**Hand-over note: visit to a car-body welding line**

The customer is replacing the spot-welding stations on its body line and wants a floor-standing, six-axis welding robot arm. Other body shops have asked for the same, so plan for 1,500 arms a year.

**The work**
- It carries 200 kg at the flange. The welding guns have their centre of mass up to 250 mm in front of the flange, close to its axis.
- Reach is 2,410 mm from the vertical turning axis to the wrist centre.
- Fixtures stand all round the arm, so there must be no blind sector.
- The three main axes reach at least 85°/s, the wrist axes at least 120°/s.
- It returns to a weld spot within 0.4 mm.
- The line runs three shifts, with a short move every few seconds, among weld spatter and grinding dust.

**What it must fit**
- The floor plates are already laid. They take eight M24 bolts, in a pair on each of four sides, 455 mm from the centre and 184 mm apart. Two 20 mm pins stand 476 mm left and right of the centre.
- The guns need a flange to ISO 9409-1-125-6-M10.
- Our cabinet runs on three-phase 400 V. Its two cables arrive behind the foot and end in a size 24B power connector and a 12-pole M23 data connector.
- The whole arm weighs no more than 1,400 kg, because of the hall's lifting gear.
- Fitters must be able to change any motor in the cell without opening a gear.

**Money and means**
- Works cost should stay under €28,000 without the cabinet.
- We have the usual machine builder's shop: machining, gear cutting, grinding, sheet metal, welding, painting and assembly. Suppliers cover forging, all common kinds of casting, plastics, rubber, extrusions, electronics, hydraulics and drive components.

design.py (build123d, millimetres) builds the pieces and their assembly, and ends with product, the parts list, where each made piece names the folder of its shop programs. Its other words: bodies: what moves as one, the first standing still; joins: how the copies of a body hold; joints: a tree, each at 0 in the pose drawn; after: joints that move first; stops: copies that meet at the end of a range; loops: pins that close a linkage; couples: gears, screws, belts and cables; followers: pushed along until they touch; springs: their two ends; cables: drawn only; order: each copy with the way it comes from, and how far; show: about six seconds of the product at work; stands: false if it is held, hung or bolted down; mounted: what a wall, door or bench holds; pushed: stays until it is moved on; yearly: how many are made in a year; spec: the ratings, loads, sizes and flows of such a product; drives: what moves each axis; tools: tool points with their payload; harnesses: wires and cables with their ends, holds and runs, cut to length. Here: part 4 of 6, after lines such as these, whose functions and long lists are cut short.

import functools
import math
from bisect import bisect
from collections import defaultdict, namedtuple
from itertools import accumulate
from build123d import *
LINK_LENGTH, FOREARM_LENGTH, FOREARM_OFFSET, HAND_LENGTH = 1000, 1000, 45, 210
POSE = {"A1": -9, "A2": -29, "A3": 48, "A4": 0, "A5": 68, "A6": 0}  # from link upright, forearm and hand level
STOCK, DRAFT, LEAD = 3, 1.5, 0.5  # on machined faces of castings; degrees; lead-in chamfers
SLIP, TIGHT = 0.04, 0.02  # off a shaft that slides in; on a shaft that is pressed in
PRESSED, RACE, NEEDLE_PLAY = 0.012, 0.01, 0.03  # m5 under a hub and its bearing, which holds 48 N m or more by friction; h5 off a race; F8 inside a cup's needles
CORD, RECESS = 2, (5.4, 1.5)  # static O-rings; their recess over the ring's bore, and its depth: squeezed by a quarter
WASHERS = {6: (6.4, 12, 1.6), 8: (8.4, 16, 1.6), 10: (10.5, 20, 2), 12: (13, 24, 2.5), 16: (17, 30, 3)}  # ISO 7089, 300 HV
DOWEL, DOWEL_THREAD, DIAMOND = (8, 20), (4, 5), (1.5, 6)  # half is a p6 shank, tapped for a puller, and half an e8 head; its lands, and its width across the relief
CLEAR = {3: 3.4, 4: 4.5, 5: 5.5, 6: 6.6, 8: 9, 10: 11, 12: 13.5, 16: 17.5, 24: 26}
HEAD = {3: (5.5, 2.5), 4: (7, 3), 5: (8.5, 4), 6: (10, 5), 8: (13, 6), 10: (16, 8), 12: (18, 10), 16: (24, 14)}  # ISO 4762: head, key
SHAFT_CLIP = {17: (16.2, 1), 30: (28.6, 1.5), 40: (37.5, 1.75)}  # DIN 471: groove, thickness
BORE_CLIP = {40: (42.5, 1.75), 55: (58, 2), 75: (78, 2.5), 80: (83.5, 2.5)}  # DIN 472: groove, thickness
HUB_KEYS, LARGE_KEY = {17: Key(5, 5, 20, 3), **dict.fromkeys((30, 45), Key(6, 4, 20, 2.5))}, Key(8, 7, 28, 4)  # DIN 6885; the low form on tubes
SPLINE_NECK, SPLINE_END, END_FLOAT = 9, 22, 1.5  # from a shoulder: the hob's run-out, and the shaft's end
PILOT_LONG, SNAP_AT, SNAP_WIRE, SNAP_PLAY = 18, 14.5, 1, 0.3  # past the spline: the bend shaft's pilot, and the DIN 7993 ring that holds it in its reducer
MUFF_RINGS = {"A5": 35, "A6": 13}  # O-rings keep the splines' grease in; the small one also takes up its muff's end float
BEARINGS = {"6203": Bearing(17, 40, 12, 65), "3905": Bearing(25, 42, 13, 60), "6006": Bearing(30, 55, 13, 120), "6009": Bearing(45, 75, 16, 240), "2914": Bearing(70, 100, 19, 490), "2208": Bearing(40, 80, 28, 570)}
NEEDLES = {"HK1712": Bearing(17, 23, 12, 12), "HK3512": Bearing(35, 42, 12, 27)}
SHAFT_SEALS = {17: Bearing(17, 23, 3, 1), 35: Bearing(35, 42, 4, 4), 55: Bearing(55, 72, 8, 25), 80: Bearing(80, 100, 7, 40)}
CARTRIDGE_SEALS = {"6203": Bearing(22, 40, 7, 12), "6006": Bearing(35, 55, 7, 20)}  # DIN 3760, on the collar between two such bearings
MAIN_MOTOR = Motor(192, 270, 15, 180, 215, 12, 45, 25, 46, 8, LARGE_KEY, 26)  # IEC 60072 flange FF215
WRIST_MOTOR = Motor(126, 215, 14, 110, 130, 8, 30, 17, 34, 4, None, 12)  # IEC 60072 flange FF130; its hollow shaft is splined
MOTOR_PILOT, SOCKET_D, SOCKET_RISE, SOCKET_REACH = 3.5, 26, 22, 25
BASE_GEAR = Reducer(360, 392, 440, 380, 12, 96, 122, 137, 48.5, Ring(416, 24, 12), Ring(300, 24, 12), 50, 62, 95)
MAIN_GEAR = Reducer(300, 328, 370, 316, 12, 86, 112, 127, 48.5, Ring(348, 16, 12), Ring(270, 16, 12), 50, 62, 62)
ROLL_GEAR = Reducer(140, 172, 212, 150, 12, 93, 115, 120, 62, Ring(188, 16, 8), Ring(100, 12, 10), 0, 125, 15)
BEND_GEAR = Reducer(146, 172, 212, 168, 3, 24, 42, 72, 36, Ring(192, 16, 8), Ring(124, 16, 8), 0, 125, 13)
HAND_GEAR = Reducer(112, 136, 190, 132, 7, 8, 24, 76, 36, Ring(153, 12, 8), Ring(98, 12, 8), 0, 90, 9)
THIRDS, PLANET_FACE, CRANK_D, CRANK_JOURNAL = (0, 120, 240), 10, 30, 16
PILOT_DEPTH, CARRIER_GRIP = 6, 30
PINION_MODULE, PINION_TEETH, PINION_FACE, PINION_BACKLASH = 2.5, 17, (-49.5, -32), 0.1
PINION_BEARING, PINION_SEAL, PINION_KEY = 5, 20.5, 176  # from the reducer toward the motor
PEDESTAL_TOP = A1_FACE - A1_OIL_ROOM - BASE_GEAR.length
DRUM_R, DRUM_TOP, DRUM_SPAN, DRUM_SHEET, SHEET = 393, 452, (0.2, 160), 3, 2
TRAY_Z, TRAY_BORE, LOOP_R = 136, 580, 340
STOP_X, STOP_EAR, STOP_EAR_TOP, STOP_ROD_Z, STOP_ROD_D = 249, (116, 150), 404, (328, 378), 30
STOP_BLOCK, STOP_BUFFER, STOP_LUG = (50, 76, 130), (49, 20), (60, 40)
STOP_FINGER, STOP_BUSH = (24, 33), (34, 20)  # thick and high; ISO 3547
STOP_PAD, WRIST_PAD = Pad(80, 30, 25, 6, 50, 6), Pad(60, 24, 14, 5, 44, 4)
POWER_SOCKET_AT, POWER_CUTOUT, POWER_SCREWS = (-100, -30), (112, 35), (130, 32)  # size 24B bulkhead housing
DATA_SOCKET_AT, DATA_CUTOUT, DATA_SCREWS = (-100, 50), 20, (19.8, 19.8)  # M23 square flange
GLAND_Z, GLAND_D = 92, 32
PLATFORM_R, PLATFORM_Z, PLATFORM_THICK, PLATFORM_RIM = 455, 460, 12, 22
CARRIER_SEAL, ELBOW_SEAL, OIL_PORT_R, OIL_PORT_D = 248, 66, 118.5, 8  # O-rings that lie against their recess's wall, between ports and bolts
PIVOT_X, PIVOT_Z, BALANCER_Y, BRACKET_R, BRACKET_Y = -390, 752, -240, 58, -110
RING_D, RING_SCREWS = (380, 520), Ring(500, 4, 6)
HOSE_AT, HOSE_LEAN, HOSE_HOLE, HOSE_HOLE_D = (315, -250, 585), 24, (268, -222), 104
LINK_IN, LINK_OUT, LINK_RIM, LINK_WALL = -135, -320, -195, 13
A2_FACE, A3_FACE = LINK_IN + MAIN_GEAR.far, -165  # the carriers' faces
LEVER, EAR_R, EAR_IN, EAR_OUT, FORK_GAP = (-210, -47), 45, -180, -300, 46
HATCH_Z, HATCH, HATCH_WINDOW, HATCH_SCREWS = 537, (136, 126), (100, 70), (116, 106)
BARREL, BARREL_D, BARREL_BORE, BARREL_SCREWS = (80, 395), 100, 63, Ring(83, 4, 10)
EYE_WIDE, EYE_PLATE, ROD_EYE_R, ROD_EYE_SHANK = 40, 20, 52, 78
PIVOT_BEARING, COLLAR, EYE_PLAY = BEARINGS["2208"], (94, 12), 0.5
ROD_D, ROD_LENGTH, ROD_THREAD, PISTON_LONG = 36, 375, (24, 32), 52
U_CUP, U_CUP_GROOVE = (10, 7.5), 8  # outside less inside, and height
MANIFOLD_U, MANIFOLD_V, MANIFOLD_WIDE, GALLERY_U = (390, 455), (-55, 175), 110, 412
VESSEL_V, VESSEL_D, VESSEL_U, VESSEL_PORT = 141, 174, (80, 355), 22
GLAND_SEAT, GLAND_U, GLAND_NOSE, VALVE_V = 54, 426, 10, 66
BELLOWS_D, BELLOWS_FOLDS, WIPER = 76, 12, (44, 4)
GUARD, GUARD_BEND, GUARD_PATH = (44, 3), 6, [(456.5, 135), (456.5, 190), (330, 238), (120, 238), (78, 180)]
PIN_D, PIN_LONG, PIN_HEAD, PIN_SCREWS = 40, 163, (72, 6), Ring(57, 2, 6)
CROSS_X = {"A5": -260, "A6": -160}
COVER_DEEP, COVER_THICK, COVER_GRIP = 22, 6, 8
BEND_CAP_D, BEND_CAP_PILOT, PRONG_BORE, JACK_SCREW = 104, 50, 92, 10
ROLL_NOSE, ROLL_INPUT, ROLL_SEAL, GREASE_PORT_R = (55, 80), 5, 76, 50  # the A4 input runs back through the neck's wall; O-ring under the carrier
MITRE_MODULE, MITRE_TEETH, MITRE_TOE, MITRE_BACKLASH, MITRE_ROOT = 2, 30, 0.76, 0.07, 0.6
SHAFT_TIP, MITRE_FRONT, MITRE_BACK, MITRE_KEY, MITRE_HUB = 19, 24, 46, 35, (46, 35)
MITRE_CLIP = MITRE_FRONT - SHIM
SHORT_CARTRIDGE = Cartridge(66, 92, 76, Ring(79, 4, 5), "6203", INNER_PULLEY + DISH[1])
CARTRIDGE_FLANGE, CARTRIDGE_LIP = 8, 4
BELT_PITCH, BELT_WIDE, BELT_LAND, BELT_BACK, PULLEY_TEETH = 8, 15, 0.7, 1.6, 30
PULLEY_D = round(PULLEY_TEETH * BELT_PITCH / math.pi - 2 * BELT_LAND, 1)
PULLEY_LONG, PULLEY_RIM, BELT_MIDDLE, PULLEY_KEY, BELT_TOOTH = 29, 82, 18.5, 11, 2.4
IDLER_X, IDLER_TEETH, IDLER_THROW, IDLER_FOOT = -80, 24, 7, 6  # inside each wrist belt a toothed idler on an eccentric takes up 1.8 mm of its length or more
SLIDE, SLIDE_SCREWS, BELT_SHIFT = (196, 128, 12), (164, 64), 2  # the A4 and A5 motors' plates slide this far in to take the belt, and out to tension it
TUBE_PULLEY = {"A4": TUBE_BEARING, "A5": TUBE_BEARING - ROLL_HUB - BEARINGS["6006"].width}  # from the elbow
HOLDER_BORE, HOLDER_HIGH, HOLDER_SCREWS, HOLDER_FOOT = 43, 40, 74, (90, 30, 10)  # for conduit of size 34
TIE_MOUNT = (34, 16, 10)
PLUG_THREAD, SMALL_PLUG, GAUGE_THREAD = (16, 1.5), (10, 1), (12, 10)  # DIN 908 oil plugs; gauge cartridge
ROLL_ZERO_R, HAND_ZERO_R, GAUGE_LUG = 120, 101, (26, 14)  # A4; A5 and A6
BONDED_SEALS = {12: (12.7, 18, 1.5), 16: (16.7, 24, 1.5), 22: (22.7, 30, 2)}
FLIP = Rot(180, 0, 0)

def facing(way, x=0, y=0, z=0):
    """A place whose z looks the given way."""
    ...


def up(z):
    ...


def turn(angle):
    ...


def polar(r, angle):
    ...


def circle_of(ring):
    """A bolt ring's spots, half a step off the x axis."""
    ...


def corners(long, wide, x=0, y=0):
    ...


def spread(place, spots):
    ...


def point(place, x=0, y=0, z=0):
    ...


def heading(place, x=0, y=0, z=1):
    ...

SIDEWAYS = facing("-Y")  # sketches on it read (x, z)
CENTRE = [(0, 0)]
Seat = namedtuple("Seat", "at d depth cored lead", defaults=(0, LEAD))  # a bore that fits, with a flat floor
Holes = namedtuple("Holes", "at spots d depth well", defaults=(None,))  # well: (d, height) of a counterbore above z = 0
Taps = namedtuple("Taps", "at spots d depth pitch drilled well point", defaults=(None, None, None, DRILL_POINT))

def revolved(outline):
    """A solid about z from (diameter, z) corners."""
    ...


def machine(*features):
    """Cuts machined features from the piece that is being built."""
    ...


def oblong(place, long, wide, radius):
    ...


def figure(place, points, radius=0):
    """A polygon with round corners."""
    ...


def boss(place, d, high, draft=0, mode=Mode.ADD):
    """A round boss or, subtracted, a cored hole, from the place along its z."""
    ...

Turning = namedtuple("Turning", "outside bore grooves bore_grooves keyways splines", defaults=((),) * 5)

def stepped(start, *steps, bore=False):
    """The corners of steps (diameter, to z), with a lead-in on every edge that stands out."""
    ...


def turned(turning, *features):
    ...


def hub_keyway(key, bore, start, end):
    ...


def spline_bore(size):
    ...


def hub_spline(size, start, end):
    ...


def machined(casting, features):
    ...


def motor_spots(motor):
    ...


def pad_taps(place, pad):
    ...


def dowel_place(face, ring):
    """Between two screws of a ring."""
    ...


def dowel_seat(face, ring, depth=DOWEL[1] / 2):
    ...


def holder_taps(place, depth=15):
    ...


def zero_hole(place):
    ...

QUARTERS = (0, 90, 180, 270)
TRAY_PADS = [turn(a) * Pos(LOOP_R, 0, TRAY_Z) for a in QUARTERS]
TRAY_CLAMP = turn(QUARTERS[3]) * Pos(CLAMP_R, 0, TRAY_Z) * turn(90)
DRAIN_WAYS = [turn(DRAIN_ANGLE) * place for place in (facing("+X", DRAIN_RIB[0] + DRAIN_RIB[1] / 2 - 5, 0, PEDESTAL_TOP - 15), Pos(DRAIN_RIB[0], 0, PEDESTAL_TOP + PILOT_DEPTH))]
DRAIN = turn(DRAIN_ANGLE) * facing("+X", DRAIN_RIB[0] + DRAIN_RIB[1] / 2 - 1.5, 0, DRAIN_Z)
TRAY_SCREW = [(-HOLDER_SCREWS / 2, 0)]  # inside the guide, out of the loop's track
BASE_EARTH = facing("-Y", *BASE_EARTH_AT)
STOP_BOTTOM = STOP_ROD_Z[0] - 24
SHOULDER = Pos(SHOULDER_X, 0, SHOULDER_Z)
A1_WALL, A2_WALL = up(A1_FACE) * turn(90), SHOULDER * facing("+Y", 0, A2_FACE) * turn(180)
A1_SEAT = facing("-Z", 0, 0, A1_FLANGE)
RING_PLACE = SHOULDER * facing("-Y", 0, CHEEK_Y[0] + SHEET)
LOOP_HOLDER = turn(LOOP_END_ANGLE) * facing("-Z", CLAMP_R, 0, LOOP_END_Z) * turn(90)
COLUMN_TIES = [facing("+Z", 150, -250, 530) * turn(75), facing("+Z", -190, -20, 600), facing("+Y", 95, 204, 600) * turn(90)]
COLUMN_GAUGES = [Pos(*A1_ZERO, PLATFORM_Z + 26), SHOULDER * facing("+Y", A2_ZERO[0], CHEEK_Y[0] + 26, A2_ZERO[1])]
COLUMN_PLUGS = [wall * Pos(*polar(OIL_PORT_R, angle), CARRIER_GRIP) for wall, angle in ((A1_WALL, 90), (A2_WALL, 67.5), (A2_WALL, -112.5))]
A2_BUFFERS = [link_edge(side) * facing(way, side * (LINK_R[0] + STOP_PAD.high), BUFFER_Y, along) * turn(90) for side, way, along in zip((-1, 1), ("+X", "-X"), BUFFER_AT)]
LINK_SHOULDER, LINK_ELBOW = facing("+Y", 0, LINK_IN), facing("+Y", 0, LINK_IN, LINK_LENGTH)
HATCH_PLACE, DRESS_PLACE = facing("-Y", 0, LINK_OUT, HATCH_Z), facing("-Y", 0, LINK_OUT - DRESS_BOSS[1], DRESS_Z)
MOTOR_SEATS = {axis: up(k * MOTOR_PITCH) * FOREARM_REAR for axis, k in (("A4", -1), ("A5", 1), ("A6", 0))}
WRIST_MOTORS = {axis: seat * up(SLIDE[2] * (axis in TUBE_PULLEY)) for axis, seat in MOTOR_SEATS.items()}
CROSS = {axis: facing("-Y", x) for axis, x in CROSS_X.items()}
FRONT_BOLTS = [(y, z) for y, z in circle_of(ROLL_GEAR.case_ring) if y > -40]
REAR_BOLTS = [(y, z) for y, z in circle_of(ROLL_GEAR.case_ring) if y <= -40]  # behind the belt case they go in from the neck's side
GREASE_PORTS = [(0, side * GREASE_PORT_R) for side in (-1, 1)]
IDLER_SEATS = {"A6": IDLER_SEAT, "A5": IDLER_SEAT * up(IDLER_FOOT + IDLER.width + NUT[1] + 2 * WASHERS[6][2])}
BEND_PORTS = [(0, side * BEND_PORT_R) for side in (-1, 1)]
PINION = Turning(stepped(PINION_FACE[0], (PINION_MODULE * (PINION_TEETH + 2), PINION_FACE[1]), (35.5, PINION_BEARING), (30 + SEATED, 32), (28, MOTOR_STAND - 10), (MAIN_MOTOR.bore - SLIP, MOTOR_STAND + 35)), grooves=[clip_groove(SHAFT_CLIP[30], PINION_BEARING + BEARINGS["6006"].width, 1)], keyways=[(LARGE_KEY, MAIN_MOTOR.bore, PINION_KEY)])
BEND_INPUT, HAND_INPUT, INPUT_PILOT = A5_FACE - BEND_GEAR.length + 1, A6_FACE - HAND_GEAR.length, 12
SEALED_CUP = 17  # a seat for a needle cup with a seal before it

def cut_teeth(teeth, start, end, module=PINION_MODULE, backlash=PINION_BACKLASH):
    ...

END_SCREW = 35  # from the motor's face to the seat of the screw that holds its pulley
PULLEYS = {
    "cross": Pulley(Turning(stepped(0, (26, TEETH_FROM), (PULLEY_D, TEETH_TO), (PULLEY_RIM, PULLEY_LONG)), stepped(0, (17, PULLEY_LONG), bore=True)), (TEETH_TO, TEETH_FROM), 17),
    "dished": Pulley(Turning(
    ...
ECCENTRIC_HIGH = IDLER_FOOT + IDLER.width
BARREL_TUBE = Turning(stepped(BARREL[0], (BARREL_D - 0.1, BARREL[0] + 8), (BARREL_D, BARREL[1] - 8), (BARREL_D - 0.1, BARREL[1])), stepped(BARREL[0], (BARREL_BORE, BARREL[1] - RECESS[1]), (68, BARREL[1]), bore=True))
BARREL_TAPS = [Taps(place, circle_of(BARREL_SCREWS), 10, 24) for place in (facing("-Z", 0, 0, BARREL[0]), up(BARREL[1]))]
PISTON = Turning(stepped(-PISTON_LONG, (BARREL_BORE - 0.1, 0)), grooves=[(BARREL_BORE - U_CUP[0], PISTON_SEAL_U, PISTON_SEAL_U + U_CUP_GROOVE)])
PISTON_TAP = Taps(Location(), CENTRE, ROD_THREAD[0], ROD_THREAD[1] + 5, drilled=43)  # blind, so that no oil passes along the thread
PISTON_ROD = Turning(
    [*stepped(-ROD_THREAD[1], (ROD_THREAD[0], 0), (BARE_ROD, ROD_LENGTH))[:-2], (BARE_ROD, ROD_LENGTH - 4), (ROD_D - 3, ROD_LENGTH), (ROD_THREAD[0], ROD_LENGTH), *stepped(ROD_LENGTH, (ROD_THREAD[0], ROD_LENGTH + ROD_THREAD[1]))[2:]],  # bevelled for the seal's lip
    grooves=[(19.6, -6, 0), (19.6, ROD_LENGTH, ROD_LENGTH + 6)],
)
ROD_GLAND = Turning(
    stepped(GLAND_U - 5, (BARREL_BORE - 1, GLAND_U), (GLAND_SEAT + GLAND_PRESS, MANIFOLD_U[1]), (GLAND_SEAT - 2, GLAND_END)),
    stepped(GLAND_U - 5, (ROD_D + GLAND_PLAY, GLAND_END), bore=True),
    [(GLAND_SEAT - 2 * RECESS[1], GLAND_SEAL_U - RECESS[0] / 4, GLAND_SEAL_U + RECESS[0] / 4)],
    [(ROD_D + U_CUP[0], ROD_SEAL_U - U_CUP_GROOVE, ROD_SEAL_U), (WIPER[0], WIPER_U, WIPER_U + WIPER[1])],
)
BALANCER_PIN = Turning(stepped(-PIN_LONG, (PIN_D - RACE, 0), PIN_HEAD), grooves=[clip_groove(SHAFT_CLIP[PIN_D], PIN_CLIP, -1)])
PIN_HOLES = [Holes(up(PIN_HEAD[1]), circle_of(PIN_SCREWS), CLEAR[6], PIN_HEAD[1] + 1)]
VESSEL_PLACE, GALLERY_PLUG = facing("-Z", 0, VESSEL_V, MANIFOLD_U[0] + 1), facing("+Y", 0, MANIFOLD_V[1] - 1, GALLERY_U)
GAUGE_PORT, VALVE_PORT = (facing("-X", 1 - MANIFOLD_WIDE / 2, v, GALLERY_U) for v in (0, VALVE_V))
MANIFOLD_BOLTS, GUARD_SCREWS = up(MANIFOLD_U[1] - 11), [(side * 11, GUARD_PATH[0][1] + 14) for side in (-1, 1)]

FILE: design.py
MANIFOLD_CUTS = [
    Seat(facing("-Z", 0, 0, MANIFOLD_U[0]), BARREL_D, BARREL[1] - MANIFOLD_U[0]),
    Seat(facing("-Z", 0, 0, BARREL[1]), BARREL_BORE, GLAND_U - BARREL[1], lead=0),
    Seat(facing("-Z", 0, 0, GLAND_U), GLAND_SEAT, MANIFOLD_U[1] - GLAND_U + 1),
    Taps(VESSEL_PLACE, CENTRE, VESSEL_PORT, 15, 1.5, well=(BONDED_SEALS[VESSEL_PORT][1] + 1, 2)),  # each port is spot-faced for a bonded seal
    Holes(MANIFOLD_BOLTS, circle_of(BARREL_SCREWS), CLEAR[10], 50, (18, 12)),
    Taps(up(MANIFOLD_U[1]), GUARD_SCREWS, 6, 12),
    Taps(GALLERY_PLUG, CENTRE, PLUG_THREAD[0], 15, PLUG_THREAD[1], MANIFOLD_V[1] - 29, (BONDED_SEALS[PLUG_THREAD[0]][1] + 1, 2)),
    *[Taps(port, CENTRE, 12, 14, 1.5, depth, (BONDED_SEALS[12][1] + 1, 2)) for port, depth in ((GAUGE_PORT, 26), (VALVE_PORT, 54))],
]


def make_cylinder_barrel():
    return turned(BARREL_TUBE, *BARREL_TAPS)


def make_piston():
    return turned(PISTON, PISTON_TAP)


def make_piston_rod():
    return turned(PISTON_ROD)


def make_rod_gland():
    return turned(ROD_GLAND)


def make_balancer_pin():
    return turned(BALANCER_PIN, *PIN_HOLES)


THRUST_COLLAR = Turning(stepped(0, (PIN_D + 8, (EYE_WIDE - PIVOT_BEARING.width) / 2 + EYE_PLAY), COLLAR), stepped(0, (PIN_D + 0.1, COLLAR[1]), bore=True))


def make_thrust_collar():
    return turned(THRUST_COLLAR)


def manifold_blank():
    with BuildPart() as block:
        with Locations((0, MANIFOLD_V[0], MANIFOLD_U[0])):
            Box(MANIFOLD_WIDE, MANIFOLD_V[1] - MANIFOLD_V[0], MANIFOLD_U[1] - MANIFOLD_U[0], align=(Align.CENTER, Align.MIN, Align.MIN))
    return block.part


def make_manifold():
    return machined(manifold_blank(), MANIFOLD_CUTS)


def make_accumulator_guard():
    with BuildPart() as guard:
        with BuildSketch(Plane(SIDEWAYS)):
            with BuildLine():
                FilletPolyline(*GUARD_PATH, radius=GUARD_BEND + GUARD[1] / 2)
            trace(line_width=GUARD[1])
        extrude(amount=GUARD[0] / 2, both=True)
        machine(Holes(facing("+X", MANIFOLD_U[1] + GUARD[1]), GUARD_SCREWS, CLEAR[6], GUARD[1] + 1))
    return guard.part


# ================================================================ bought: servomotors
def sleeve(bore, d, start, end):
    return revolved([(bore, start), (d, start), (d, end), (bore, end)])


def motor_inside(motor):
    """Outer diameter, start and end of what the housing holds."""
    size, end = motor.square, motor.length
    return {"bearing": (motor.shaft + 32, 6, 22), "stator": (round(0.8 * size), 30, end - 95), "brake": (round(0.65 * size), end - 88, end - 52), "rear": (motor.shaft + 32, end - 48, end - 32), "resolver": (motor.shaft + 24, end - 28, end - 8)}


def motor_housing(motor):
    size, end = motor.square, motor.length
    with BuildPart() as housing:
        with BuildSketch():
            Rectangle(size, size)
            Circle(motor.circle / 2 + 13, mode=Mode.INTERSECT)
        extrude(amount=motor.plate)
        for start, stop, narrower in ((motor.plate, end - 112, 12), (end - 112, end - 108, 18), (end - 108, end - 24, 6)):
            with BuildSketch(Plane.XY.offset(start)):
                Rectangle(size - narrower, size - narrower)
                Circle(motor.circle / 2 + 2, mode=Mode.INTERSECT)
                with Locations(*motor_spots(motor)):
                    Circle(motor.screw, mode=Mode.SUBTRACT)
            extrude(amount=stop - start)
        boss(up(end - 24), 0.8 * size, 24, 10)
        boss(FLIP, motor.pilot - SLIP, MOTOR_PILOT)
        boss(up(-MOTOR_PILOT), motor.shaft + 1, end - 4, mode=Mode.SUBTRACT)
        for d, start, stop in motor_inside(motor).values():
            boss(up(start), d, stop - start, mode=Mode.SUBTRACT)
        machine(Holes(up(motor.plate), motor_spots(motor), CLEAR[motor.screw], motor.plate + 1))
    return housing.part


def motor_part(motor, name):
    d, start, end = motor_inside(motor)[name]
    return sleeve(motor.square / 2 + 1.5 if name == "stator" else motor.shaft + 0.1, d, start, end)


END_SCREW_TAP = Taps(facing("-Z", 0, 0, WRIST_MOTOR.depth), CENTRE, 6, 14)


def motor_rotor(motor):
    _, start, end = motor_inside(motor)["stator"]
    with BuildPart() as rotor:
        add(turned(Turning(stepped(-motor.nose, (motor.shaft, start + 0.2), (motor.square / 2, end - 0.2), (motor.shaft, motor.length - 10)))))
        if motor.key:
            boss(up(-motor.nose), motor.bore, motor.depth + motor.nose, mode=Mode.SUBTRACT)
            hub_keyway(motor.key, motor.bore, -motor.nose, motor.depth)
        else:
            boss(up(-motor.nose), motor.bore, motor.depth + motor.nose - SPLINE_END, mode=Mode.SUBTRACT)
            hub_spline("A6", motor.depth - SPLINE_END, motor.depth)
            machine(END_SCREW_TAP)
    return rotor.part


def motor_socket():
    """An angled M23 socket that turns on its foot."""
    with BuildPart() as socket:
        boss(Location(), SOCKET_D + 4, SOCKET_RISE + SOCKET_D / 2 + 1)
        boss(facing("+X", 0, 0, SOCKET_RISE), SOCKET_D, SOCKET_REACH)
        add(facing("-X", SOCKET_REACH, 0, SOCKET_RISE) * sleeve(SOCKET_D - 9, SOCKET_D - 5, 0, 12), mode=Mode.SUBTRACT)
    return socket.part


# ================================================================ bought: cycloidal reducers
def reducer_rings(gear):
    """Where the lip seal and the two angular-contact output bearings begin, and their widths."""
    return [(gear.begin + 1, 6), (gear.begin + 10, 14), (gear.length - 20, 14)]


def case_holes(gear):
    if gear is ROLL_GEAR:
        return [Holes(up(gear.length), GREASE_PORTS, 6, 4), Taps(up(gear.far), FRONT_BOLTS, 8, 24), Holes(up(gear.near + 9) * FLIP, REAR_BOLTS, CLEAR[8], 14, (14, 10))]
    sunk = 8 if gear is HAND_GEAR else 0
    pin_hole = [zero_hole(Pos(0, -HAND_ZERO_R, gear.near) * FLIP)] * (gear is BEND_GEAR)
    ports = [Holes(up(gear.length), BEND_PORTS if gear is BEND_GEAR else GREASE_PORTS, 6, 4)] * (not gear.planet)
    return [*pin_hole, *ports, Holes(up(gear.near + sunk) * FLIP, circle_of(gear.case_ring), CLEAR[gear.case_ring.screw], gear.far - gear.near, (14, 9) if sunk else None)]


def carrier_taps(gear):
    return Taps(FLIP, circle_of(gear.carrier_ring), gear.carrier_ring.screw, 2 * gear.carrier_ring.screw + 4)


def gear_space(gear):
    """Between the carrier's two flanges."""
    return gear.begin + 25, gear.length - 21


def planet_level(gear):
    """The planets lie beside the discs, at the end of the gear space that the pinion reaches."""
    start, end = gear_space(gear)
    return end - PLANET_FACE - 1 if gear is BASE_GEAR else start + 1


def disc_span(gear):
    """Where the first of the two discs begins, and the step to the second."""
    start, end = gear_space(gear)
    if gear is BASE_GEAR:
        end = planet_level(gear)
    elif gear.planet:
        start = planet_level(gear) + PLANET_FACE
    return start + 0.05, (end - start + 0.9) / 2


def crank_spots(gear):
    return [polar(PINION_MODULE * (PINION_TEETH + gear.planet) / 2, angle) for angle in THIRDS] if gear.planet else []


def post_spots(gear):
    return [polar(0.38 * gear.carrier, angle + 60) for angle in THIRDS]


def reducer_case(gear):
    mouth = gear.room + (1 if gear.planet else -5)
    bore = [(gear.carrier + 1, gear.begin), (gear.carrier + 1, gear.length - 4), (mouth, gear.length - 4), (mouth, gear.length)]
    with BuildPart() as case:
        add(turned(Turning(stepped(gear.begin, (gear.body, gear.near), (gear.flange, gear.far), (gear.pilot - SLIP, gear.length)), bore, bore_grooves=[(gear.carrier + 8, z, z + wide) for z, wide in reducer_rings(gear)])))
        machine(*case_holes(gear))
    return case.part


def reducer_carrier(gear):
    start, end = gear_space(gear)
    with BuildPart() as carrier:
        add(turned(Turning(stepped(0, (gear.carrier - SLIP, gear.length - 5)), grooves=[(gear.carrier - 5.1, z - 0.05, z + wide + 0.05) for z, wide in reducer_rings(gear)[1:]])))
        with BuildSketch(Plane.XY.offset(start)):
            Circle(gear.carrier)
            with Locations(*post_spots(gear)):
                Circle(gear.carrier / 12, mode=Mode.SUBTRACT)
        extrude(amount=end - start, mode=Mode.SUBTRACT)
        boss(up(0 if gear.planet else ROLL_INPUT if gear is ROLL_GEAR else start), gear.room, gear.length, mode=Mode.SUBTRACT)
        if gear is ROLL_GEAR:
            boss(Location(), ROLL_NOSE[0] + 2, ROLL_INPUT, mode=Mode.SUBTRACT)
        for place in spread(up(start - CRANK_JOURNAL), crank_spots(gear)):
            boss(place, CRANK_D, end - start + 2 * CRANK_JOURNAL, mode=Mode.SUBTRACT)
        if gear is BEND_GEAR:
            machine(Seat(FLIP, BEND_CAP_PILOT, PILOT_DEPTH))
        if not gear.planet:
            machine(dowel_seat(FLIP, gear.carrier_ring))
        machine(carrier_taps(gear))
    return carrier.part


def reducer_disc(gear):
    """A cycloidal disc without its lobes"""
    with BuildPart() as disc:
        with BuildSketch():
            Circle(gear.carrier / 2)
            for spots, d in ((CENTRE, gear.room), (post_spots(gear), gear.carrier / 6 + 0.1), (crank_spots(gear) or CENTRE, CRANK_D + 1)):
                with Locations(*spots):
                    Circle(d / 2, mode=Mode.SUBTRACT)
        extrude(amount=disc_span(gear)[1] - 1)
    return disc.part


def reducer_planet(gear):
    """A spur planet on its crankshaft."""
    start, end = gear_space(gear)
    with BuildPart() as planet:
        boss(up(planet_level(gear)), PINION_MODULE * (gear.planet + 2), PLANET_FACE)
        cut_teeth(gear.planet, planet_level(gear), planet_level(gear) + PLANET_FACE)
        boss(up(start - CRANK_JOURNAL + 0.05), CRANK_D - SLIP, end - start + 2 * CRANK_JOURNAL - 0.1)
    return planet.part


def reducer_bearing(gear):
    return sleeve(gear.carrier - 5, gear.carrier + 8, 0, reducer_rings(gear)[1][1])


def reducer_seal(gear):
    return lip_seal(gear.carrier, gear.carrier + 8, reducer_rings(gear)[0][1])


def reducer_input(gear):
    end = gear.length - 1
    steps = [(gear.room - 0.1, gear.length - 4.05), (gear.room - 6, end)]
    with BuildPart() as eccentric:
        if gear is ROLL_GEAR:
            start = -ROLL_NOSE[1]
            add(turned(Turning(stepped(start, (ROLL_NOSE[0], ROLL_INPUT + 0.05), *steps), stepped(start, (spline_bore("A4"), end - SEALED_CUP - 3), (NEEDLES["HK3512"].d - 1, end - SEALED_CUP), (NEEDLES["HK3512"].d, end), bore=True))))
            hub_spline("A4", start, start + SPLINE_END)
        else:
            start = gear_space(gear)[0] + 0.05
            relief = [(INPUT_PILOT + 2 * SNAP_WIRE, end - SPLINE_END - SNAP_AT + SNAP_PLAY)] * (gear is BEND_GEAR)  # the bend shaft's ring opens behind its chamfer
            add(turned(Turning(stepped(start, *steps), stepped(start, *relief, (INPUT_PILOT, end), bore=True))))
            hub_spline("A6", end - SPLINE_END - (SNAP_PLAY if relief else END_FLOAT), end)
    return eccentric.part


# ================================================================ bought: standard parts
def hexagon(place, across, high, mode=Mode.ADD):
    extrude(figure(place, [polar(across / math.sqrt(3), 60 * k) for k in range(6)]), amount=high, mode=mode)


def cap_screw(d, length):
    head, key = HEAD[d]
    with BuildPart() as screw:
        add(revolved([(0, -length), (d - 1, -length), (d, 0.5 - length), (d, 0), (head, 0), (head, 0.9 * d), (head - 0.2 * d, d), (0, d)]))
        hexagon(up(d / 2), key, d, Mode.SUBTRACT)
    return screw.part


def hex_bolt(d, length, across, high):
    with BuildPart() as bolt:
        add(turned(Turning(stepped(-length, (d, 1)))))
        hexagon(Location(), across, high)
    return bolt.part


def hex_nut(d, across, high):
    with BuildPart() as nut:
        hexagon(Location(), across, high)
        boss(Location(), d, high, mode=Mode.SUBTRACT)
    return nut.part


def bearing_ring(name, outer):
    """A ring of a rolling bearing with its half of the track; balls and rollers are left out"""
    bore, d, width, _ = BEARINGS[name]
    seat, track = (d, (bore + d) / 2 + 0.05) if outer else (bore, (bore + d) / 2 - 0.05)
    land = (seat + track) / 2
    half = [(seat, 0.6), (seat + (-1.2 if outer else 1.2), 0), (land, 0), (land, 0.5), (track, 0.5), (track, width / 4)]
    return revolved([*half, (track + width / 4, width / 2), *[(x, width - z) for x, z in half[::-1]]])


def needle_cup(name):
    bore, d, width, _ = NEEDLES[name]
    return turned(Turning(stepped(0, (d + 4 * TIGHT, width)), stepped(0, (bore + NEEDLE_PLAY, width), bore=True)))


def lip_seal(bore, d, width):
    gap = d - bore
    return revolved([(d, 0), (d, width), (bore + gap / 4, width), (bore, width / 4), (bore + gap / 4, 0.5), (bore + gap / 2, width * 0.7), (d - gap / 4, width * 0.7), (d - gap / 4, 0)])


def shaft_seal(size):
    """Its rubber jacket is over the size of its seat."""
    return lip_seal(size.bore, size.d + 0.3, size.width)


def circlip(d, inside=False):
    groove, thick = (BORE_CLIP if inside else SHAFT_CLIP)[d]
    wide = 2 * round(1.5 + d / 20)
    with BuildPart() as clip:
        add(sleeve(*sorted((groove, groove - wide if inside else groove + wide)), 0, thick))
        with Locations((-d / 2, 0, 0)):
            Box(d / 2, d / 8, 3 * thick, mode=Mode.SUBTRACT)
    return clip.part


def parallel_key(key):
    with BuildPart() as bar:
        with BuildSketch():
            SlotOverall(key.length, key.width, rotation=90)
        extrude(amount=key.height)
    return bar.part


def o_ring(bore, cord):
    with BuildPart() as ring:
        Torus((bore + cord) / 2, cord / 2)
    return ring.part


def u_cup(bore):
    """The heel on z = 0, the lips toward the oil. They are drawn free: the groove squeezes their 5.8 to 5."""
    wide, high = U_CUP
    half = [(0.04, 0), (0.02, 0.4), (-0.08, 0.88), (0.02, 1), (0.32, 1)]
    return revolved([(bore + x * wide, z * high) for x, z in (*half, (0.5, 0.55), *[(1 - x, z) for x, z in half[::-1]])])


def washer(bore, d, thick):
    return sleeve(bore, d, 0, thick)


def grommet():
    d, thick = HOSE_HOLE_D, PLATFORM_THICK
    return revolved([(d - 6, -1), (d - 2, -3), (d + 8, -3), (d + 8, 0), (d + 1, 0), (d + 3, thick), (d + 8, thick), (d + 8, thick + 3), (d, thick + 3), (d - 4, thick + 1)])


def socket_plug(d, key):
    with BuildPart() as plug:
        add(turned(Turning(stepped(-10, (d, 0)))))
        hexagon(up(-5), key, 5, Mode.SUBTRACT)
    return plug.part


def toothed_belt(apart):
    """Its teeth are drawn on the straight runs only"""
    with BuildPart() as belt:
        with BuildSketch():
            with Locations((apart / 2, 0)):
                SlotCenterToCenter(apart, PULLEY_D + 2 * (BELT_LAND + BELT_BACK))
                SlotCenterToCenter(apart, PULLEY_D + 0.04, mode=Mode.SUBTRACT)
            with Locations(*[(x, side * (PULLEY_D / 2 - BELT_LAND)) for x in range(3 * BELT_PITCH, apart - 3 * BELT_PITCH + 1, BELT_PITCH) for side in (-1, 1)]):
                Circle(BELT_TOOTH)
        extrude(amount=BELT_WIDE / 2, both=True)
    return belt.part


def stop_pad(pad):
    with BuildPart() as block:
        extrude(oblong(Location(), pad.long, pad.wide, 3), amount=pad.high)
        chamfer(block.faces().sort_by(Axis.Z)[-1].edges(), 1.5)
        machine(Holes(up(pad.floor), pad_taps(None, pad).spots, CLEAR[pad.screw], pad.floor + 1, (HEAD[pad.screw][0] + 1, pad.high)))
    return block.part


def screw_plug(d, long, collar, key):
    with BuildPart() as plug:
        add(turned(Turning(stepped(-long, (d, 0), collar))))
        hexagon(up(collar[1]), key, 1 - key, Mode.SUBTRACT)
    return plug.part


def sealing_cap(bore, d, rim):
    return revolved([(0, 0), (bore - 6, 0), (bore - 6, -8), (bore - 1, -8), (bore + 1.4, -6), (bore + 1.4, 0), (d, 0), (d - rim, rim), (0, rim)])


DOWEL_TAP = Taps(up(DOWEL[1]), CENTRE, *DOWEL_THREAD)


def diamond_pin():
    (d, long), (land, across) = DOWEL, DIAMOND
    half = [(land / 2, -d / 2), (across / 2, 0), (land / 2, d / 2)]
    with BuildPart() as pin:
        add(turned(Turning(stepped(0, (d - SLIP, long)))))
        extrude(figure(Location(), [*half, *[(-x, -y) for x, y in half]]), amount=long / 2, mode=Mode.INTERSECT)
        add(turned(Turning(stepped(long / 2, (d + TIGHT, long))), DOWEL_TAP))
    return pin.part


def snap_ring():
    with BuildPart() as ring:
        with BuildSketch(Plane.XZ):
            with Locations((INPUT_PILOT / 2, 0)):
                Circle(SNAP_WIRE / 2)
        revolve(axis=Axis.Z, revolution_arc=325)
    return ring.part


def hose_holder(bore, turned_by=0):
    """The cable crosses the foot or, with the ring turned, runs along it."""
    long, wide, high = HOLDER_FOOT
    with BuildPart() as holder:
        Box(long, wide, high, align=(Align.CENTER, Align.CENTER, Align.MIN))
        with BuildSketch(Plane(turn(turned_by) * SIDEWAYS)):
            Rectangle(bore + 14, HOLDER_HIGH, align=(Align.CENTER, Align.MIN))
            with Locations((0, HOLDER_HIGH)):
                Circle(bore / 2 + 7)
                Circle(bore / 2, mode=Mode.SUBTRACT)
        extrude(amount=wide / 2, both=True)
        machine(Holes(up(high), holder_taps(None).spots, CLEAR[6], high + 1))
    return holder.part


def tie_mount():
    long, wide, high = TIE_MOUNT
    with BuildPart() as mount:
        extrude(oblong(Location(), wide, long, 4), amount=high)
        with Locations((0, -10, high / 2), (0, 10, high / 2)):
            Box(wide, 6, 2.5, mode=Mode.SUBTRACT)
        machine(Holes(up(3), CENTRE, CLEAR[6], 4, (11, high)))
    return mount.part


def accumulator():
    start, end = (MANIFOLD_U[0] - u for u in VESSEL_U[::-1])
    with BuildPart() as vessel:
        boss(up(start), VESSEL_D, end - start - 12)
        fillet(vessel.edges().filter_by(GeomType.CIRCLE), 72)
        hexagon(Location(), 46, start + 2)
        boss(up(end - 14), 30, 14)  # gas valve's cap
        boss(FLIP, VESSEL_PORT, 14)
        boss(up(-14), 12, start + 40, mode=Mode.SUBTRACT)
    return vessel.part


def pressure_gauge():
    return revolved([(0, -12), (12, -12), (12, 0), (20, 0), (20, 10), (63, 10), (66, 38), (58, 38), (58, 35), (0, 35)])


def fill_valve():
    with BuildPart() as valve:
        add(turned(Turning(stepped(-12, (12, 8), (16, 20), (20, 36)))))
        hexagon(Location(), 19, 8)
    return valve.part


def rod_bellows():
    """One cuff grips the gland and the other the rod's end."""
    start, end = GLAND_NOSE + 1, BELLOWS_LONG - 9
    folds = [(BELLOWS_D - 6 if k % 2 else ROD_D + 5, start + k * (end - start) / (2 * BELLOWS_FOLDS)) for k in range(1, 2 * BELLOWS_FOLDS)]
    inside = [(GLAND_SEAT - 3.4, 0), (GLAND_SEAT - 3.4, start), *folds, (ROD_D - 1.4, end), (ROD_D - 1.4, BELLOWS_LONG)]
    return revolved(inside + [(x + 6, z) for x, z in inside[::-1]])


def drain_valve():
    with BuildPart() as valve:
        add(turned(Turning(stepped(-10, (PLUG_THREAD[0], 10), (20, 22), (25, 40)))))
        hexagon(up(2), 24, 10)
    return valve.part


def cable_gland():
    with BuildPart() as gland:
        add(turned(Turning(stepped(-9, (GLAND_D, 22), (34, 30)))))
        hexagon(Location(), 36, 5)
        hexagon(up(10), 36, 14)
        boss(up(-9), 18, 40, mode=Mode.SUBTRACT)
    return gland.part


def power_socket():
    with BuildPart() as socket:
        extrude(oblong(Location(), 140, 43, 4), amount=4)
        extrude(oblong(Location(), 120, 43, 4), amount=29)
        extrude(oblong(up(10), *POWER_CUTOUT, 2), amount=19, mode=Mode.SUBTRACT)
        extrude(oblong(FLIP, POWER_CUTOUT[0] - 2, POWER_CUTOUT[1] - 2, 2), amount=12)
        machine(Holes(up(4), corners(*POWER_SCREWS), CLEAR[4], 5))
    return socket.part


def data_socket():
    with BuildPart() as socket:
        extrude(oblong(Location(), 26, 26, 3), amount=3)
        add(turned(Turning(stepped(-12, (DATA_CUTOUT - 0.5, 1), (22, 22)))))
        boss(up(10), 19, 12, mode=Mode.SUBTRACT)
        machine(Holes(up(3), corners(*DATA_SCREWS), CLEAR[3], 3.5))
    return socket.part


# ================================================================ where everything goes, and in which order
BASE = turn(-POSE["A1"])
LINK = SHOULDER * Rot(0, POSE["A2"], 0)
ARM = LINK * up(LINK_LENGTH) * Rot(0, POSE["A3"], 0)
SHAFTS = ARM * up(FOREARM_OFFSET) * facing("+X")
WRIST = ARM * Pos(FOREARM_LENGTH, 0, FOREARM_OFFSET)
SWING = WRIST * Rot(0, POSE["A5"], 0)
TOOL = SWING * facing("+X", HAND_LENGTH)
LEVER_PIN = point(LINK, LEVER[0], BALANCER_Y, LEVER[1])
PIN_TO_PIN = math.hypot(LEVER_PIN[0] - PIVOT_X, LEVER_PIN[2] - PIVOT_Z)
CYLINDER = Pos(PIVOT_X, BALANCER_Y, PIVOT_Z) * Rot(0, -math.degrees(math.asin((LEVER_PIN[2] - PIVOT_Z) / PIN_TO_PIN)), 0)
STROKE = CYLINDER * facing("+X")
PISTON_U = PIN_TO_PIN - ROD_EYE_SHANK - ROD_LENGTH
BELLOWS_LONG = PIN_TO_PIN - ROD_EYE_SHANK - MANIFOLD_U[1] - 4
PLACES, BODIES, PLANETS, JOINS, SOCKETS, DRIVEN_BY, HOLDS = defaultdict(list), defaultdict(list), defaultdict(list), [], {}, {}, {}


def copy(piece, body, place, pressed=None):
    """Sets a copy of a piece on a body, and gives its name."""
    PLACES[piece].append(place)
    name = f"{piece}-{len(PLACES[piece])}"
    BODIES[body].append(name)
    if pressed:
        JOINS.append([name, pressed, "press"])
    return name


def on_body(body, piece):
    """The name of a body's first copy of a piece."""
    return next(name for name in BODIES[body] if piece in name)


def put(names, place=None, travel=60):
    """A step of the order: the copies come along the place's z, from below if the travel is negative."""
    step = {"put": [names] if isinstance(names, str) else names}
    return step if place is None else {**step, "from": heading(place, z=travel), "travel": abs(travel)}


def lead(name, place, *moves):
    """A step with several moves, from the copy's seat outward."""
    return {"put": [name], "path": [[round(v, 4) for v in (place * Pos(*move)).position - place.position] for move in moves]}


def fit(piece, body, place, travel=60, pressed=None):
    return put(copy(piece, body, place, pressed), place, travel)


def group(name, steps, place, travel):
    return [{"group": name, "steps": steps}, put("@" + name, place, travel)]


def screws(d, length, body, place, spots=CENTRE, travel=0):
    return put([copy(f"Screw M{d}x{length}", body, at) for at in spread(place, spots)], place, travel or length + 1)


def washers(d, body, place, spots=CENTRE):
    return put([copy(f"Washer M{d}", body, at) for at in spread(place, spots)], place, 20)


def washered_screws(d, length, body, place, spots=CENTRE):
    return [washers(d, body, place, spots), screws(d, length, body, place * up(WASHERS[d][2]), spots)]


def face_seal(bore, body, face):
    return fit(f"O-ring {bore}", body, face * up(-RECESS[1] / 2), 40)


KEYS = {HUB_KEYS[17]: "Small key", HUB_KEYS[30]: "Tube key", LARGE_KEY: "Large key"}


def key_place(shaft, turning, index):
    key, d, z = turning.keyways[index]
    return shaft * facing("+X", d / 2 - key.sunk, 0, z)


def fit_key(body, shaft, turning, index):
    return fit(KEYS[turning.keyways[index][0]], body, key_place(shaft, turning, index), 8)


def bearing(name, place, housing, shaft, travel):
    """Housing and shaft are each (body, the copy that the ring is pressed to, if any)."""
    return put([copy(f"Bearing {name} outer ring", housing[0], place, housing[1]), copy(f"Bearing {name} inner ring", shaft[0], place, shaft[1])], place, travel)


def motor(axis, body, rotor_body, place, socket_turn):
    kind, size, bolt = ("Main motor", MAIN_MOTOR, 35) if axis <= "A3" else ("Wrist motor", WRIST_MOTOR, 25 if axis in TUBE_PULLEY else 30)
    inside = motor_inside(size)
    names = [copy(f"{kind} {part}", body, place) for part in ("stator", "housing", "brake", "resolver", "bearing")]
    names += [copy(f"{kind} bearing", body, place * up(inside["rear"][1] - inside["bearing"][1])), copy(f"{kind} rotor", rotor_body, place)]
    DRIVEN_BY[axis] = [names[0], names[-1]]
    feet = spread(place * facing("+X", size.square / 2 - 3, 0, size.length - 66) * turn(socket_turn), [(0, -21), (0, 21)])
    SOCKETS[axis] = [(copy(f"{kind} socket", body, foot), foot) for foot in feet]
    return [put(names + [name for name, _ in SOCKETS[axis]], place, 330), screws(size.screw, bolt, body, place * up(size.plate), motor_spots(size), 330)]


def belted_motor(axis, kind, side, socket_turn):
    """The belt is fed in through the motor's hole and laid round the tube's pulley. The motor's pulley enters it slack, and the slide is levered out."""
    seat, place, rotor = ARM * MOTOR_SEATS[axis], ARM * WRIST_MOTORS[axis], f"{axis} rotor"
    unit, bolts = motor(axis, "arm", rotor, place, socket_turn)
    shaft = place * FLIP
    return [
        {"put": [copy("Short belt", "arm", SHAFTS * up(TUBE_PULLEY[axis] - BELT_MIDDLE) * turn(side * 90))], "in_place": "threaded"},
        {"group": f"{axis} motor", "steps": [put(copy("Motor slide", "arm", seat)), unit, bolts, fit(f"{kind} motor pulley", rotor, shaft), screws(6, 80, rotor, shaft * up(END_SCREW))]},
        lead(f"@{axis} motor", seat, (0, side * BELT_SHIFT, 0), (0, 0, 130)),
        *washered_screws(8, 30, "arm", place, corners(*SLIDE_SCREWS)),
    ]


def reducer(kind, gear, place, case_body, carrier_body, travel, driven, turned_by=0, phase=0):
    """The carrier stands turned against the case. Driven names the axis of a reducer with planets, else the body of its input; phase is the input's own turn."""
    (seal, _), *bearings = reducer_rings(gear)
    inside, (first, step) = place * turn(turned_by), disc_span(gear)
    names = [copy(f"{kind} reducer case", case_body, place), copy(f"{kind} reducer carrier", carrier_body, inside), copy(f"{kind} reducer seal", case_body, place * up(seal))]
    names += [copy(f"{kind} reducer bearing", case_body, place * up(z)) for z, _ in bearings]
    names += [copy(f"{kind} reducer disc", carrier_body, inside * up(first + k * step)) for k in (0, 1)]
    for k, (angle, spot) in enumerate(zip(THIRDS, crank_spots(gear)), 1):
        crank, body = inside * Pos(*spot) * turn(angle + 180 + ((angle - phase) * PINION_TEETH + 180) / gear.planet), f"{driven} planet {k}"
        names.append(copy(f"{kind} reducer planet", body, crank))
        PLANETS[driven].append((body, names[-1], crank))
    if not gear.planet:
        names.append(copy(f"{kind} reducer input", driven, inside * turn(phase)))
    return put(names, place, travel)


def case_screws(gear, length, body, place):
    holes = case_holes(gear)[-1]
    return screws(gear.case_ring.screw, length, body, place * holes.at, holes.spots)


def pinion(axis, body, casting, wall):
    rotor, seat = f"{axis} rotor", wall * up(PINION_BEARING)
    name = copy("Input pinion", rotor, wall)
    return [
        fit("Pinion seal", body, wall * up(PINION_SEAL), -60, casting),
        *group(rotor, [put(name), bearing("6006", seat, (body, None), (rotor, name), 200), fit("Shaft circlip 30", rotor, seat * up(BEARINGS["6006"].width), 200)], wall, -240),
        fit("Bore circlip 55", body, seat * FLIP),
        fit_key(rotor, wall, PINION, 0),
    ]


def cartridge(kind, size, body, apex, shaft_kind, turning, rotor, phase, gear="Shaft mitre gear"):
    """A mitre gear on its shaft and bearings, built aside and screwed in."""
    (d, seat, width, _), shaft = BEARINGS[size.bearing], apex * turn(phase)
    name, housing, seal = copy(shaft_kind, rotor, shaft), copy(kind, body, apex), CARTRIDGE_SEALS[size.bearing]
    steps = [
        put(name),
        bearing(size.bearing, apex * up(MITRE_BACK), (body, None), (rotor, name), -60),
        put(housing, apex, -100),
        fit(f"Cartridge seal {seal.bore}", body, apex * up(size.outer - width - LEAD - seal.width), 80, housing),
        bearing(size.bearing, apex * up(size.outer - width), (body, None), (rotor, name), 80),
        fit(f"Bore circlip {seat}", body, apex * up(size.outer)),
        fit(f"Shim {d}", rotor, shaft * up(MITRE_BACK) * FLIP, 40),
        *([fit("Pulley spacer", rotor, shaft * up(size.outer))] if size is SHORT_CARTRIDGE else []),
        *[lead(copy(KEYS[key], rotor, key_place(shaft, turning, k)), shaft, (key.sunk + 0.2, 0, 0), (0, 0, 40 if k else -40)) for k, (key, _, _) in enumerate(turning.keyways)],
        fit(gear, rotor, shaft, -40, name),
        fit(f"Shim {d}", rotor, shaft * up(MITRE_FRONT) * FLIP, 20),
        fit(f"Shaft circlip {d}", rotor, shaft * up(MITRE_CLIP) * FLIP, 20),
    ]
    return [face_seal(size.spigot, body, apex * up(size.seat)), *group(rotor, steps, apex, 180), screws(5, 16, body, apex * up(size.seat + CARTRIDGE_FLANGE), circle_of(size.ring))]


def pulley(kind, d, body, shaft, place, belt=None):
    """With a belt, it is pressed on with that round it, and the belt slides onto its other pulley from the open side."""
    wheel = copy(f"{kind} pulley", body, place, f"{shaft}-1")
    steps = group(f"{body} pulley", [put(wheel), put(belt, place, -20)], place, 80) if belt else [put(wheel, place, 80)]
    return [*steps, fit(f"Shaft circlip {d}", body, place * up(PULLEYS[kind.lower()].turning.bore[-1][1]), 80)]


def input_shaft(axis, piece, turning, kind, body, side):
    """The shaft goes in from the rear, the rest through the wrist's side. A ram through the hole in the fork's root presses the gear on, or the shaft out of it again to change the shims."""
    apex, out, (key, d, _) = WRIST * facing("-X", CROSS_X[axis]), (0, side * 190, 0), turning.keyways[0]
    return [
        fit(piece, body, SHAFTS, -300),
        lead(copy(f"Shim {d}", body, apex * up(MITRE_BACK) * FLIP), WRIST, (MITRE_BACK, 0, 0), out),
        lead(copy(KEYS[key], body, key_place(SHAFTS, turning, 0)), WRIST, (0, key.sunk + 0.2, 0), (MITRE_KEY, 0, 0), out),
        lead(copy(f"{kind} mitre gear", body, apex, f"{piece}-1"), WRIST, (29, 0, 0), out),
        lead(copy(f"Shim {d}", body, apex * up(MITRE_FRONT) * FLIP), WRIST, (MITRE_FRONT, 0, 0), out),
        lead(copy(f"Shaft circlip {d}", body, apex * up(MITRE_CLIP) * FLIP), WRIST, (MITRE_CLIP, 0, 0), out),
    ]


def muff_ring(axis, body, z):
    return fit(f"O-ring {MUFF_RINGS[axis]}", body, SHAFTS * up(z), 30)

def sealed_cup(cup, body, mouth, holder, seal_first=False):
    """A needle cup in a shaft's end, and a lip seal on its dry side, whose lip looks at the grease."""
    size = NEEDLES[cup]
    seal = mouth * up(SHAFT_SEALS[size.bore].width - SEALED_CUP) * FLIP if seal_first else mouth * up(size.width + 1 - SEALED_CUP)
    names = [copy(f"Needle cup {cup}", body, mouth * up(-size.width if seal_first else -SEALED_CUP), holder), copy(f"Shaft seal {size.bore}", body, seal, holder)]
    return [put(name, mouth, 70) for name in names[:: -1 if seal_first else 1]]


def wrist_belt(axis, kind, driver, level):
    """The belt, and its idler, which is drawn backed off until it just meshes."""
    seat, body = WRIST * IDLER_SEATS[axis], f"{axis} idler"
    centre, top = seat * Pos(IDLER_THROW, 0), seat * up(ECCENTRIC_HIGH)
    wheel, eccentric = copy("Idler pulley", body, centre * up(IDLER_FOOT)), copy("Idler eccentric", "wrist", centre)
    belt = copy(f"{kind} belt", "wrist", BEND_AXIS * up(level + BELT_MIDDLE) * turn(180))
    return [
        *pulley(driver, 17, f"{axis} cross shaft", f"{kind} cross shaft", WRIST * CROSS[axis] * up(level) * turn(HALF_TOOTH), belt),
        *group(body, [put(wheel), bearing("3905", centre * up(IDLER_FOOT), (body, wheel), ("wrist", eccentric), 30), put(eccentric, centre, -30)], seat, 70),
        fit("Washer M6", "wrist", top),
        fit("Nut M6", "wrist", top * up(WASHERS[6][2])),
    ]


def holder(hold, body, place, screw=20, kind="Hose holder"):
    name = copy(kind, body, place)
    HOLDS[hold] = {"by": name, "at": point(place, z=HOLDER_HIGH), "along": heading(place, 1, 0, 0) if kind == "Loop clamp" else heading(place, 0, 1, 0)}
    return [put(name, place, 30), screws(6, screw, body, place * up(HOLDER_FOOT[2]), holder_taps(place).spots)]


def ties(body, frame, places, bundles):
    steps = []
    for place, (hold, across) in zip(places, bundles.items()):
        name = copy("Tie mount", body, frame * place)
        HOLDS[hold] = {"tie": name, "at": point(frame * place, z=TIE_MOUNT[2] + across / 2), "along": heading(frame * place, 0, 1, 0)}
        steps += [put(name, frame * place, 20), screws(6, 12, body, frame * place * up(3))]
    return steps


def pads(piece, pad, length, body, places):
    return [step for place in places for step in (fit(piece, body, place, 20), screws(pad.screw, length, body, place * up(pad.floor), pad_taps(place, pad).spots))]


def dowel(body, face, ring, pressed, travel):
    """Its shank is pressed into the piece that seats on the carrier's face, and its head slides into the carrier."""
    return fit("Dowel", body, dowel_place(face, ring) * up(-DOWEL[1] / 2), travel, pressed)


def pivot(body, u, eye, pin_body):
    """The bearing is pressed against the eye's shoulder and clipped; at the column the collars bear on its inner ring."""
    middle = CYLINDER * facing("+Y", u)
    faces = [middle * side * up(PIVOT_BEARING.width / 2) for side in (Location(), FLIP)]
    return [bearing("2208", faces[1] * FLIP, (body, eye), (pin_body, None), 60), fit(f"Bore circlip {PIVOT_BEARING.d}", body, faces[0]), *[fit("Thrust collar", pin_body, face, 20) for face in faces if pin_body == "column"]]


def port(piece, d, place):
    return [fit(f"Bonded seal M{d}", "cylinder", STROKE * place, 20), fit(piece, "cylinder", STROKE * place * up(BONDED_SEALS[d][2]), 20)]


def pivot_pin(body, place):
    return [fit("Balancer pin", body, place, PIN_LONG + 5), screws(6, 16, body, place * up(PIN_HEAD[1]), circle_of(PIN_SCREWS))]


def fittings(body, frame, gauges, plugs):
    return [fit(piece, body, frame * place, 20) for piece, places in (("Gauge cartridge", gauges), ("Oil plug", plugs)) for place in places]


HALF_TOOTH = 180 / MITRE_TEETH
STOP_RODS = [BASE * facing("+Y", STOP_X, 0, z) for z in STOP_ROD_Z]
BASE_STEPS = [
    put(copy("Base", "base", BASE)),
    *[fit(plug, "base", BASE * place, 20) for plug, place in zip(("Gallery plug", "Large gallery plug"), DRAIN_WAYS)],
    fit("Drain plug", "base", BASE * DRAIN, 20),
    *washered_screws(6, 12, "base", BASE * BASE_EARTH),
    *[put([copy("Stop buffer", "base", rod * side * up(-STOP_EAR[0]), f"Stop rod-{k}") for side in (Location(), FLIP)], BASE, 150) for k, rod in enumerate(STOP_RODS, 1)],
    *group("trailing stop", [put(copy("Trailing stop", "trailing stop", BASE * Pos(STOP_X, 0, STOP_BOTTOM))), *[fit("Stop bush", "trailing stop", rod * side * up(STOP_BLOCK[1] / 2 - STOP_BUSH[1]), 30, "Trailing stop-1") for rod in STOP_RODS for side in (Location(), FLIP)]], BASE, 130),
    *[fit("Stop rod", "base", rod, 320) for rod in STOP_RODS],
    *[fit("Shaft circlip 30", "base", rod * side * up(STOP_EAR[1] + 1), 20) for rod in STOP_RODS for side in (Location(), FLIP)],
    {"group": "tray", "steps": [put(copy("Cable tray", "base", BASE * up(TRAY_Z))), fit("Loop guide", "base", BASE * up(TRAY_Z + SHEET) * turn(QUARTERS[3]))]},
    lead("@tray", BASE, (0, 0, 5), (40, 0, 0), (0, 0, 320)),
    *[screws(6, 12, "base", BASE * pad * up(SHEET), TRAY_SCREW) for pad in TRAY_PADS],
    *holder("tray", "base", BASE * TRAY_CLAMP * up(SHEET), 25, "Loop clamp"),
    face_seal(CARRIER_SEAL, "base", BASE * up(PEDESTAL_TOP)),
]
JOINS.append(["Loop guide-1", "Cable tray-1", "weld"])

A1_PLACE = up(PEDESTAL_TOP) * turn(90)
COLUMN_STEPS = [
    put(copy("Column", "column", Location())),
    *pinion("A1", "column", "Column-1", A1_WALL),
    *pinion("A2", "column", "Column-1", A2_WALL),
    face_seal(CARRIER_SEAL, "column", A2_WALL * FLIP),
    face_seal(BASE_GEAR.pilot, "column", A1_SEAT),
    reducer("Base", BASE_GEAR, A1_PLACE, "column", "base", -140, "A1", -POSE["A1"], POSE["A1"]),
    case_screws(BASE_GEAR, 50, "column", A1_PLACE),
    fit("Grommet", "column", Pos(*HOSE_HOLE, PLATFORM_Z), -20),
    *holder("loop", "column", LOOP_HOLDER, kind="Loop clamp"),
    *ties("column", Location(), COLUMN_TIES, {"deck": 29, "tub": 27, "cheek": 20}),
    *fittings("column", Location(), COLUMN_GAUGES, COLUMN_PLUGS),
    fit("Shoulder ring", "column", RING_PLACE, 140),
    screws(6, 12, "column", RING_PLACE * up(SHEET), circle_of(RING_SCREWS)),
    *pads("Shoulder buffer", STOP_PAD, 16, "column", A2_BUFFERS),
]

LINK_STEPS = [
    put(copy("Link arm", "link", LINK)),
    face_seal(MAIN_GEAR.pilot, "link", LINK * LINK_SHOULDER),
    face_seal(ELBOW_SEAL, "link", LINK * LINK_ELBOW * up(A3_FACE - LINK_IN)),
    reducer("Main", MAIN_GEAR, LINK * facing("-Y", 0, A2_FACE), "link", "column", -60, "A2", POSE["A2"] + 180),
    case_screws(MAIN_GEAR, 50, "link", LINK * facing("-Y", 0, A2_FACE)),
    *group("link cover", [put(copy("Link cover", "link", LINK * HATCH_PLACE)), *holder("link", "link", LINK * HATCH_PLACE * FLIP, 16)], LINK * HATCH_PLACE, 90),
    screws(6, 16, "link", LINK * HATCH_PLACE * up(COVER_THICK), corners(*HATCH_SCREWS)),
]

ELBOW_PLACE = facing("+Y", 0, A3_FACE)
